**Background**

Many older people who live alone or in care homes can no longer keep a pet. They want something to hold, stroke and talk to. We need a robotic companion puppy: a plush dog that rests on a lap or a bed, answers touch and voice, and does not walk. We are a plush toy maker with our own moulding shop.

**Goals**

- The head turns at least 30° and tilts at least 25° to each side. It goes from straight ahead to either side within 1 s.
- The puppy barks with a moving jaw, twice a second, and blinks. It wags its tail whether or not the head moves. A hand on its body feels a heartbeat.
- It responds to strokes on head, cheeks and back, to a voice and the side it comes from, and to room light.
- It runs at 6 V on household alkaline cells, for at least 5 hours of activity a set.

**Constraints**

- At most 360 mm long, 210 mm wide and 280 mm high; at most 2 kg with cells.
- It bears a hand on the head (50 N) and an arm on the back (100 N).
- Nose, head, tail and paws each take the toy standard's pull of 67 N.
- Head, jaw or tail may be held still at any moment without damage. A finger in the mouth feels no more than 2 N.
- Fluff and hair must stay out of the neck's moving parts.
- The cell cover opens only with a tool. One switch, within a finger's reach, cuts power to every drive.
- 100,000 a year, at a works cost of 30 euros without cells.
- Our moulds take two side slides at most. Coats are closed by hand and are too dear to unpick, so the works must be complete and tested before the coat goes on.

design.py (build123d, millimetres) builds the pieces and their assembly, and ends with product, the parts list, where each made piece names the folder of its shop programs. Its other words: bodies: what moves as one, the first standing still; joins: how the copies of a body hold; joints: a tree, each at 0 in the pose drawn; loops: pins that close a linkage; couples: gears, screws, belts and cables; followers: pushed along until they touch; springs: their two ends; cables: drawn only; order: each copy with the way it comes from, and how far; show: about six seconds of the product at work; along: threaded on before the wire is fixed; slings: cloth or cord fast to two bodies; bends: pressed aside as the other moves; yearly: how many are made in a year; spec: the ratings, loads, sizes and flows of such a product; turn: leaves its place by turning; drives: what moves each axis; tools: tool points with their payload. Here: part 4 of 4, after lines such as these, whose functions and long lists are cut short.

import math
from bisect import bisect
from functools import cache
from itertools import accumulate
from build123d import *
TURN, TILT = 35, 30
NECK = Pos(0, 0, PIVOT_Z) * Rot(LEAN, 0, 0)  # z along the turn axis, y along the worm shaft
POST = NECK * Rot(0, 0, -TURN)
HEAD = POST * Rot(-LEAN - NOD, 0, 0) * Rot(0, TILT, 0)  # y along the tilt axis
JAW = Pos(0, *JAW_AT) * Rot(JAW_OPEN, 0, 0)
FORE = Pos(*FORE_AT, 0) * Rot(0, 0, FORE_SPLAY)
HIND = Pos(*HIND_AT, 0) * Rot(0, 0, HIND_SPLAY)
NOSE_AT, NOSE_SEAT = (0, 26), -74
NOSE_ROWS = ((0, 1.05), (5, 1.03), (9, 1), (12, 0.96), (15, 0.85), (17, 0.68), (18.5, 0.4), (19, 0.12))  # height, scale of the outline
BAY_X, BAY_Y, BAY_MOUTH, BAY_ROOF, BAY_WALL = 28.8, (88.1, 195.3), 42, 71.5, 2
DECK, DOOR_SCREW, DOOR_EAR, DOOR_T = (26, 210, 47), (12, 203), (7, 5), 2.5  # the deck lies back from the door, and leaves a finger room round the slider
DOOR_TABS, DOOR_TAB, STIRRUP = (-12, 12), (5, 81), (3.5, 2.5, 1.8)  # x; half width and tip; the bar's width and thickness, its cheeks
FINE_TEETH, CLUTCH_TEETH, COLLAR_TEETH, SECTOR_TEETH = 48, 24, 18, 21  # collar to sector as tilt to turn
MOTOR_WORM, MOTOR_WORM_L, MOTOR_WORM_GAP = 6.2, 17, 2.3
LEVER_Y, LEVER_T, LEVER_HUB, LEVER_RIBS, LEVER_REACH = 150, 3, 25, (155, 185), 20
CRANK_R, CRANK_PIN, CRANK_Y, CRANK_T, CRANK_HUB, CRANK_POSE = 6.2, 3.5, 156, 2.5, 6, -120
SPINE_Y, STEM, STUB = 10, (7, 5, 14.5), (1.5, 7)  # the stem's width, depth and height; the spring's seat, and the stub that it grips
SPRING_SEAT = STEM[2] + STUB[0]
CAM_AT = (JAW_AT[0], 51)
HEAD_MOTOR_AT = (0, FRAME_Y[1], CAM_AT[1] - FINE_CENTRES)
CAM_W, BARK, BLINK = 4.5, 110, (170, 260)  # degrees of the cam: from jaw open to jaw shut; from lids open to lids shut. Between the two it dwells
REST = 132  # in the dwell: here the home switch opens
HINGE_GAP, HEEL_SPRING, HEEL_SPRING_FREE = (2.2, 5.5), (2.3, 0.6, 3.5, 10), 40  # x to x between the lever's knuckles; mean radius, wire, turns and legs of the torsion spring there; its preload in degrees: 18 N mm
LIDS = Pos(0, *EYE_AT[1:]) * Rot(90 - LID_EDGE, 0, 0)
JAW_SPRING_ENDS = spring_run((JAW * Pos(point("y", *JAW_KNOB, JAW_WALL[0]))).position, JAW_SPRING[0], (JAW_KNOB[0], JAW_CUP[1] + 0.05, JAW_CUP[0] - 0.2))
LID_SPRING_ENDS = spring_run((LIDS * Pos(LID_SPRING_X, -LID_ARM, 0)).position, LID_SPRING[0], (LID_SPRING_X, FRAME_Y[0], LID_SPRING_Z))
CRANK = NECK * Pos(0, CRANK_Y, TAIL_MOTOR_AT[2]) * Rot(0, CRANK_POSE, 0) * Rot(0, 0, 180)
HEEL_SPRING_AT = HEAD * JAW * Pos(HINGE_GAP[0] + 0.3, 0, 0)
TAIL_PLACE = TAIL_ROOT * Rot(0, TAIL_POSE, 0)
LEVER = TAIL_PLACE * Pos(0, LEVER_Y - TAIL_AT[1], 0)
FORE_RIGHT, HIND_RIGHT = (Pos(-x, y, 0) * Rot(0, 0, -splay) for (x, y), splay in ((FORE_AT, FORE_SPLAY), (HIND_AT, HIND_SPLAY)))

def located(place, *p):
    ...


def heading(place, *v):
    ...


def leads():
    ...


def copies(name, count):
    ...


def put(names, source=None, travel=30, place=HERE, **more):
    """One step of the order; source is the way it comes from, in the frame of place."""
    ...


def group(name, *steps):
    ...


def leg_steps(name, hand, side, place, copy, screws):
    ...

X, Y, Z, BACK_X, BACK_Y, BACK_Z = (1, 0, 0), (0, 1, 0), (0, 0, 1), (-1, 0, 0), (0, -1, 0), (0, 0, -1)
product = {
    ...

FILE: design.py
    "couples": [
        {"follows": "tilt", "drive": "turn", "ratio": -COLLAR_TEETH / SECTOR_TEETH, "between": ["Tilt plate-1", "Neck case top-1"]},
        {"follows": "worm shaft", "drive": "turn", "ratio": -CLUTCH_TEETH, "between": ["Neck worm-1", "Clutch wheel-1"]},
        {"follows": "neck rotor", "drive": "worm shaft", "ratio": -FINE_TEETH, "between": ["Motor worm-1", "Shaft wheel-1"]},
        {"follows": "head rotor", "drive": "cam", "ratio": FINE_TEETH, "between": ["Motor worm-2", "Cam wheel-1"]},
    ],
    "loops": [{"between": ["tail", "crank"], "type": "slot", "at": located(CRANK, 0, CRANK_Y - LEVER_Y - LEVER_T / 2, CRANK_R), "axis": heading(NECK, *Y), "along": heading(LEVER, *BACK_Z)}],
    "followers": [
        {"joint": "jaw lever", "between": ["Jaw lever-1", "Cam wheel-1"], "toward": -1},
        {"joint": "jaw", "between": ["Jaw-1", "Jaw lever-1"], "toward": 1},
        {"joint": "lids", "between": ["Eyelids-1", "Cam wheel-1"], "toward": -1},
        {"joint": "centre lever", "between": ["Centre switch lever-1", "Dog ring-1"], "toward": -1},
        {"joint": "home lever", "between": ["Home switch lever-1", "Cam wheel-1"], "toward": -1},
    ],
    "springs": [{"copy": name, "from": ["head", located(HEAD, *ends[0])], "to": [body, located(HEAD, *ends[1])]} for name, body, ends in (("Jaw spring-1", "jaw lever", JAW_SPRING_ENDS), ("Lid spring-1", "lids", LID_SPRING_ENDS))]
    + [{"copy": "Heel spring-1", "from": ["jaw lever", located(HEEL_SPRING_AT, HEEL_SPRING[1] / 2, HEEL_SPRING[0], -HEEL_SPRING[3])], "to": ["jaw", located(HEEL_SPRING_AT, HEEL_SPRING[1] * (HEEL_SPRING[2] + 0.5), -HEEL_SPRING[0], -HEEL_SPRING[3])]}],
    "slings": [[name, "frame", "head"] for name in ("Neck fur-1", "Throat fur-1")] + [["Tail cuff-1", "frame", "tail"]],
    "bends": [["Bandana-1", name] for name in ("Face fur-1", "Nape fur-1", "Chin fur-1", "Skull front-1", "Skull rear-1")]
    + [[f"{name} switch contact-1", f"{name} switch lever-1"] for name in ("Centre", "Home")],
    # Neck: 2 N mm (stall 13) at 8000 rpm, through 48 x 24 at 16%; the clutch slips at 0.55 N m. Cam: 0.7 N mm (stall 3.6) at 10000 rpm, through 48 at 45%. Tail: the gearmotor's own figures, 2.8 wags a second under load
    "drives": [
        {"joint": "turn", "by": ["Neck motor-1", "Neck motor shaft-1"], "rated": 0.35, "peak": 0.55, "speed": 42},
        {"joint": "cam", "by": ["Head motor-1", "Head motor shaft-1"], "rated": 0.015, "peak": 0.075, "speed": 1250},
        {"joint": "tail crank", "by": ["Tail motor-1", "Tail motor shaft-1"], "rated": 0.015, "peak": 0.06, "speed": 1000},
        {"joint": "heartbeat", "by": ["Heartbeat motor-1", "Heartbeat motor shaft-1"], "rated": 0.0007, "peak": 0.0036, "speed": 36000},
    ],
    "tools": [{"on": "Nose-1", "at": located(HEAD, 0, NOSE_SEAT - NOSE_ROWS[-1][0], NOSE_AT[1]), "payload_kg": 0}],
    # The controller rests the drives, and holds the average over each minute to 0.5 A.
    # Rails: 6 V from four C cells, 1 A running and 3.7 A with all motors stalled, through a 2 A resettable fuse, a reverse-polarity FET and the main FET, which the mode switch opens: "off" cuts every drive.
    #        3.3 V, 40 mA, from the main board's regulator, for the controller, the sound memory and the head board.
    # Neck motor: a bridge of FETs that can brake, 0.75 A resettable fuse, own pair. The controller reads its current and the cells' voltage, and stops at an end before the clutch slips.
    # Head motor (1 A stall): a second such bridge, 0.35 A fuse, motor loom through the post, head board, own pair. It is braked on the home switch's edge, in the cam's dwell.
    # Tail motor (0.4 A) and heartbeat motor (1 A): each a FET with its diode, a fuse and its own pair.
    # Speaker: LM386, own pair. Centre switch and mode switch: controller inputs, own leads. Back foil: an AT42QT1011 on the main board.
    # Three head foils: a CAP1203 on the head board; its I2C and the home switch go down the touch loom. Microphones (amplified on the head board) and light sensor: the sound loom. Both looms have a ground.
    # The three looms are fed down the post with their plugs on, the largest first. All plugs of the torso are made in its left half before the right one goes on. Each loom is drawn as one cord, and no plug is drawn
    "cables": leads(),
    "order": [
        put("Torso left-1"),
        *leg_steps("Fore", "left", 1, FORE, 1, range(1, 5)), *leg_steps("Hind", "left", 1, HIND, 1, range(5, 9)),
        group("heartbeat", put(["Heartbeat motor-1", "Heartbeat motor shaft-1"]), put("Heartbeat weight-1", BACK_Y, 10)),
        put("@heartbeat", BACK_X, 60), group("clamp", put("Heartbeat clamp-1"), put("Heartbeat pad-1", X, 10)), put("@clamp", BACK_X, 40), put(copies("Clamp screw", 2), BACK_X, 12),
        put("Main board-1", BACK_X, 30), put(copies("Board screw", 4), BACK_X, 12), put("Back touch foil-1", Z, 10),
        group("neck drive", put("Neck case top-1"), put("Neck post-1", Z, 75, NECK),
              *(put(name, BACK_Z, travel, NECK) for name, travel in (("Shim ring-1", 70), ("Clutch spring-1", 70), ("Clutch wheel-1", 30), ("Dog ring-1", 20), ("Circlip-1", 12))),
              group("neck motor", put(["Neck motor-1", "Neck motor shaft-1"]), put("Motor worm-1", X, 12)), put("@neck motor", BACK_Z, 40, NECK),
              group("worm shaft", put("Worm shaft-1"), put("Shaft wheel-1", Y, 20, NECK), put("Neck worm-1", BACK_Y, 30, NECK)), put("@worm shaft", BACK_Z, 40, NECK),
              group("case bottom", put("Neck case bottom-1"), put(["Centre switch-1", "Centre switch lever-1", "Centre switch contact-1"], Z, 20, NECK)), put("@case bottom", BACK_Z, 35, NECK), put(copies("Case screw", 4), BACK_Z, 12, NECK),
              put("Shim ring-2", BACK_Z, 10, NECK), put("Circlip-2", BACK_Z, 10, NECK),
              group("head drive", put("Head frame-1"), group("head motor", put(["Head motor-1", "Head motor shaft-1"]), put("Motor worm-2", BACK_Y, 12, HEAD)), put("@head motor", Y, 50, HEAD),
                    put(["Home switch-1", "Home switch lever-1", "Home switch contact-1"], BACK_Y, 20, HEAD),
                    group("cam", put("Cam wheel-1"), put("Pivot pin-1", X, 30, HEAD)),  # it rolls in along the worm
                    put("@cam", path=[heading(HEAD, 0, -1, 2.5), heading(HEAD, 0, -35, 0)], turn={"at": located(HEAD, 0, CAM_AT[0] - 3, HEAD_MOTOR_AT[2] + MOTOR_WORM / 2), "axis": heading(HEAD, *X), "angle": 10}),
                    group("jaw", put("Jaw-1"), put("Jaw lever-1", Y, 12, HEAD * JAW), put("Heel spring-1", Z, 20, HEAD * JAW), put("Pivot pin-2", BACK_X, 30, HEAD), put("Mouth lining-1", BACK_Y, 60, HEAD * JAW),
                          put("Tongue-1", Z, 8, HEAD * JAW), put("Tongue washer-1", BACK_Z, 8, HEAD * JAW), put("Tongue screw-1", BACK_Z, 8, HEAD * JAW), put("Chin fur-1", BACK_Y, 60, HEAD * JAW)),
                    put("@jaw", BACK_Y, 30, HEAD), put("Lid spring-1", BACK_Y, 30, HEAD),
                    group("eyes", put("Eye frame-1"), put("Eyelids-1", path=[heading(HEAD, 0, 0, 5), heading(HEAD, 0, -25, 0)]), put(copies("Eye", 2), BACK_Y, 20, HEAD * LIDS), put(copies("Eye screw", 2), Y, 9, HEAD), put("Jaw spring-1", Y, 20, HEAD)),
                    put("@eyes", BACK_Y, 70, HEAD), put(copies("Eye frame screw", 3), BACK_Y, 12, HEAD), put("Head board-1", Y, 40, HEAD), put(copies("Head board screw", 2), Y, 9, HEAD)),
              put("@head drive", Z, 60, HEAD), put("Tilt plate-1", path=[heading(HEAD, 0, 15, 0), heading(HEAD, 0, 0, 100)]), put(copies("Tilt plate screw", 2), Y, 12, HEAD), put("Tilt pin-1", Y, 60, HEAD),
              put("Neck guard left-1", X, 25, POST), put("Neck guard right-1", BACK_X, 25, POST), put("Guard screw-1", BACK_X, 9, POST),
              group("face", put("Skull front-1"), put("Nose-1", BACK_Y, 10, HEAD), put("Nose screw-1", Y, 12, HEAD), put("Light sensor-1", Y, 15, HEAD), put("Head touch foil-1", X, 10, HEAD), put("Head touch foil-2", BACK_X, 10, HEAD)),
              put("@face", BACK_Y, 90, HEAD),
              group("crown", put("Skull rear-1"), put(copies("Microphone boot", 2), BACK_Y, 10, HEAD), put(copies("Microphone", 2), BACK_Y, 10, HEAD), put("Head touch foil-3", Z, 10, HEAD)),
              put("@crown", path=[heading(HEAD, 0, 4, 0), heading(HEAD, 0, 0, 110)]), put(copies("Skull screw", 4), Y, 70, HEAD)),
        put("@neck drive", BACK_X, 130),
        group("tail", put("Tail spindle-1"), put("Tail lever-1", BACK_Y, 16, NECK), put("Tail core-1", Y, 30, NECK), put("Tail spring-1", Z, 10, TAIL_PLACE), put("Tail filling-1", Z, 35, TAIL_PLACE),
              group("tail motor", put(["Tail motor-1", "Tail motor shaft-1"]), put("Tail crank-1", BACK_Y, 10, NECK)), put("@tail motor", Y, 10, NECK)),
        put("@tail", BACK_X, 40),
        put(["Speaker-1", "Speaker cone-1"], BACK_X, 30),
        group("battery box", put("Battery box-1"), put("Door insert-1", BACK_Z, 12), put([*copies("End contact", 2), *copies("Bridge contact", 3)], BACK_Z, 35), put(copies("Contact screw", 8), BACK_Z, 35),
              group("mode switch", put("Switch board-1"), put(["Mode switch-1", "Mode switch lever-1"], BACK_Z, 8), put("Mode slider-1", BACK_Z, 6)), put("@mode switch", Z, 35), put(copies("Switch board screw", 2), Z, 9)),
        put("@battery box", BACK_X, 60),
        group("right half", put("Torso right-1"), *leg_steps("Fore", "right", -1, FORE_RIGHT, 2, range(9, 13)), *leg_steps("Hind", "right", -1, HIND_RIGHT, 2, range(13, 17))),
        put("@right half", BACK_X, 110), put(copies("Torso screw", 6), BACK_X, 100),
        # The panels are sewn into a coat first, which is pulled over the pup and closed by hand; here they go on one by one
        put("Body fur left-1", X, 110), put("Body fur right-1", BACK_X, 110), put("Hind paw fur left-1", BACK_Z, 50), put("Hind paw fur right-1", BACK_Z, 50),
        put([*copies("Fore sole", 2), *copies("Hind sole", 2)], BACK_Z, 10), *(put(name, Z, 70, TAIL_PLACE) for name in ("Tail cuff-1", "Tail fur-1")),
        put("Face fur-1", BACK_Y, 130, HEAD), put("Nape fur-1", Z, 110, HEAD), *(put(name, in_place="wound") for name in ("Neck fur-1", "Throat fur-1", "Bandana-1")),
        put(copies("C cell", 4), BACK_Z, 50), put("Door screw retainer-1", BACK_Z, 10), put("Battery door-1", path=[(0, 4.5, -0.5), (0, 0, -40)], turn={"at": (0, DOOR_TAB[1] + STIRRUP[0], BAY_MOUTH - DOOR_T), "axis": X, "angle": -6}),
        put("Door screw-1", BACK_Z, 12), put("Belly flap-1", BACK_Z, 30),
    ],
    "show": [
        {"move": {"cam": REST}, "seconds": 0.3},
        {"move": {"turn": TURN}, "seconds": 0.9},
        {"move": {"cam": BLINK[1]}, "seconds": 0.3}, {"move": {"cam": REST}, "seconds": 0.3},
        {"move": {"tail crank": 1080}, "seconds": 1.1, "steady": True},
        {"move": {"turn": 2 * TURN}, "seconds": 0.9},
        {"move": {"cam": 0}, "seconds": 0.25}, {"move": {"cam": REST}, "seconds": 0.25}, {"move": {"cam": 0}, "seconds": 0.25}, {"move": {"cam": REST}, "seconds": 0.25},
        {"move": {"turn": 0, "tail crank": 2520, "heartbeat": 1440}, "seconds": 1.7},
        {"move": {"cam": 0}, "seconds": 0.3},
    ],
    "spec": {"grams": 1800, "volts": 6, "loads": [
        {"on": "Skull rear-1", "newtons": 50, "way": BACK_Z}, {"on": "Torso left-1", "newtons": 100, "way": BACK_Z},
        {"on": "Nose-1", "newtons": 67, "way": heading(HEAD, *BACK_Y)}, {"on": "Tail core-1", "newtons": 67, "way": heading(TAIL_PLACE, *Z), "at": located(TAIL_PLACE, 0, SPINE_Y, SPRING_SEAT + STUB[1])},
        {"on": "Neck post-1", "newtons": 67, "way": heading(NECK, *Z), "at": located(NECK, 0, 0, 0)},
        {"on": "Hindleg core left-1", "newtons": 67, "way": heading(HIND, *BACK_X), "at": located(HIND, 20, 0, 15)}, {"on": "Foreleg core left-1", "newtons": 67, "way": heading(FORE, *BACK_X), "at": located(FORE, 24, -60, 12)}]},
}
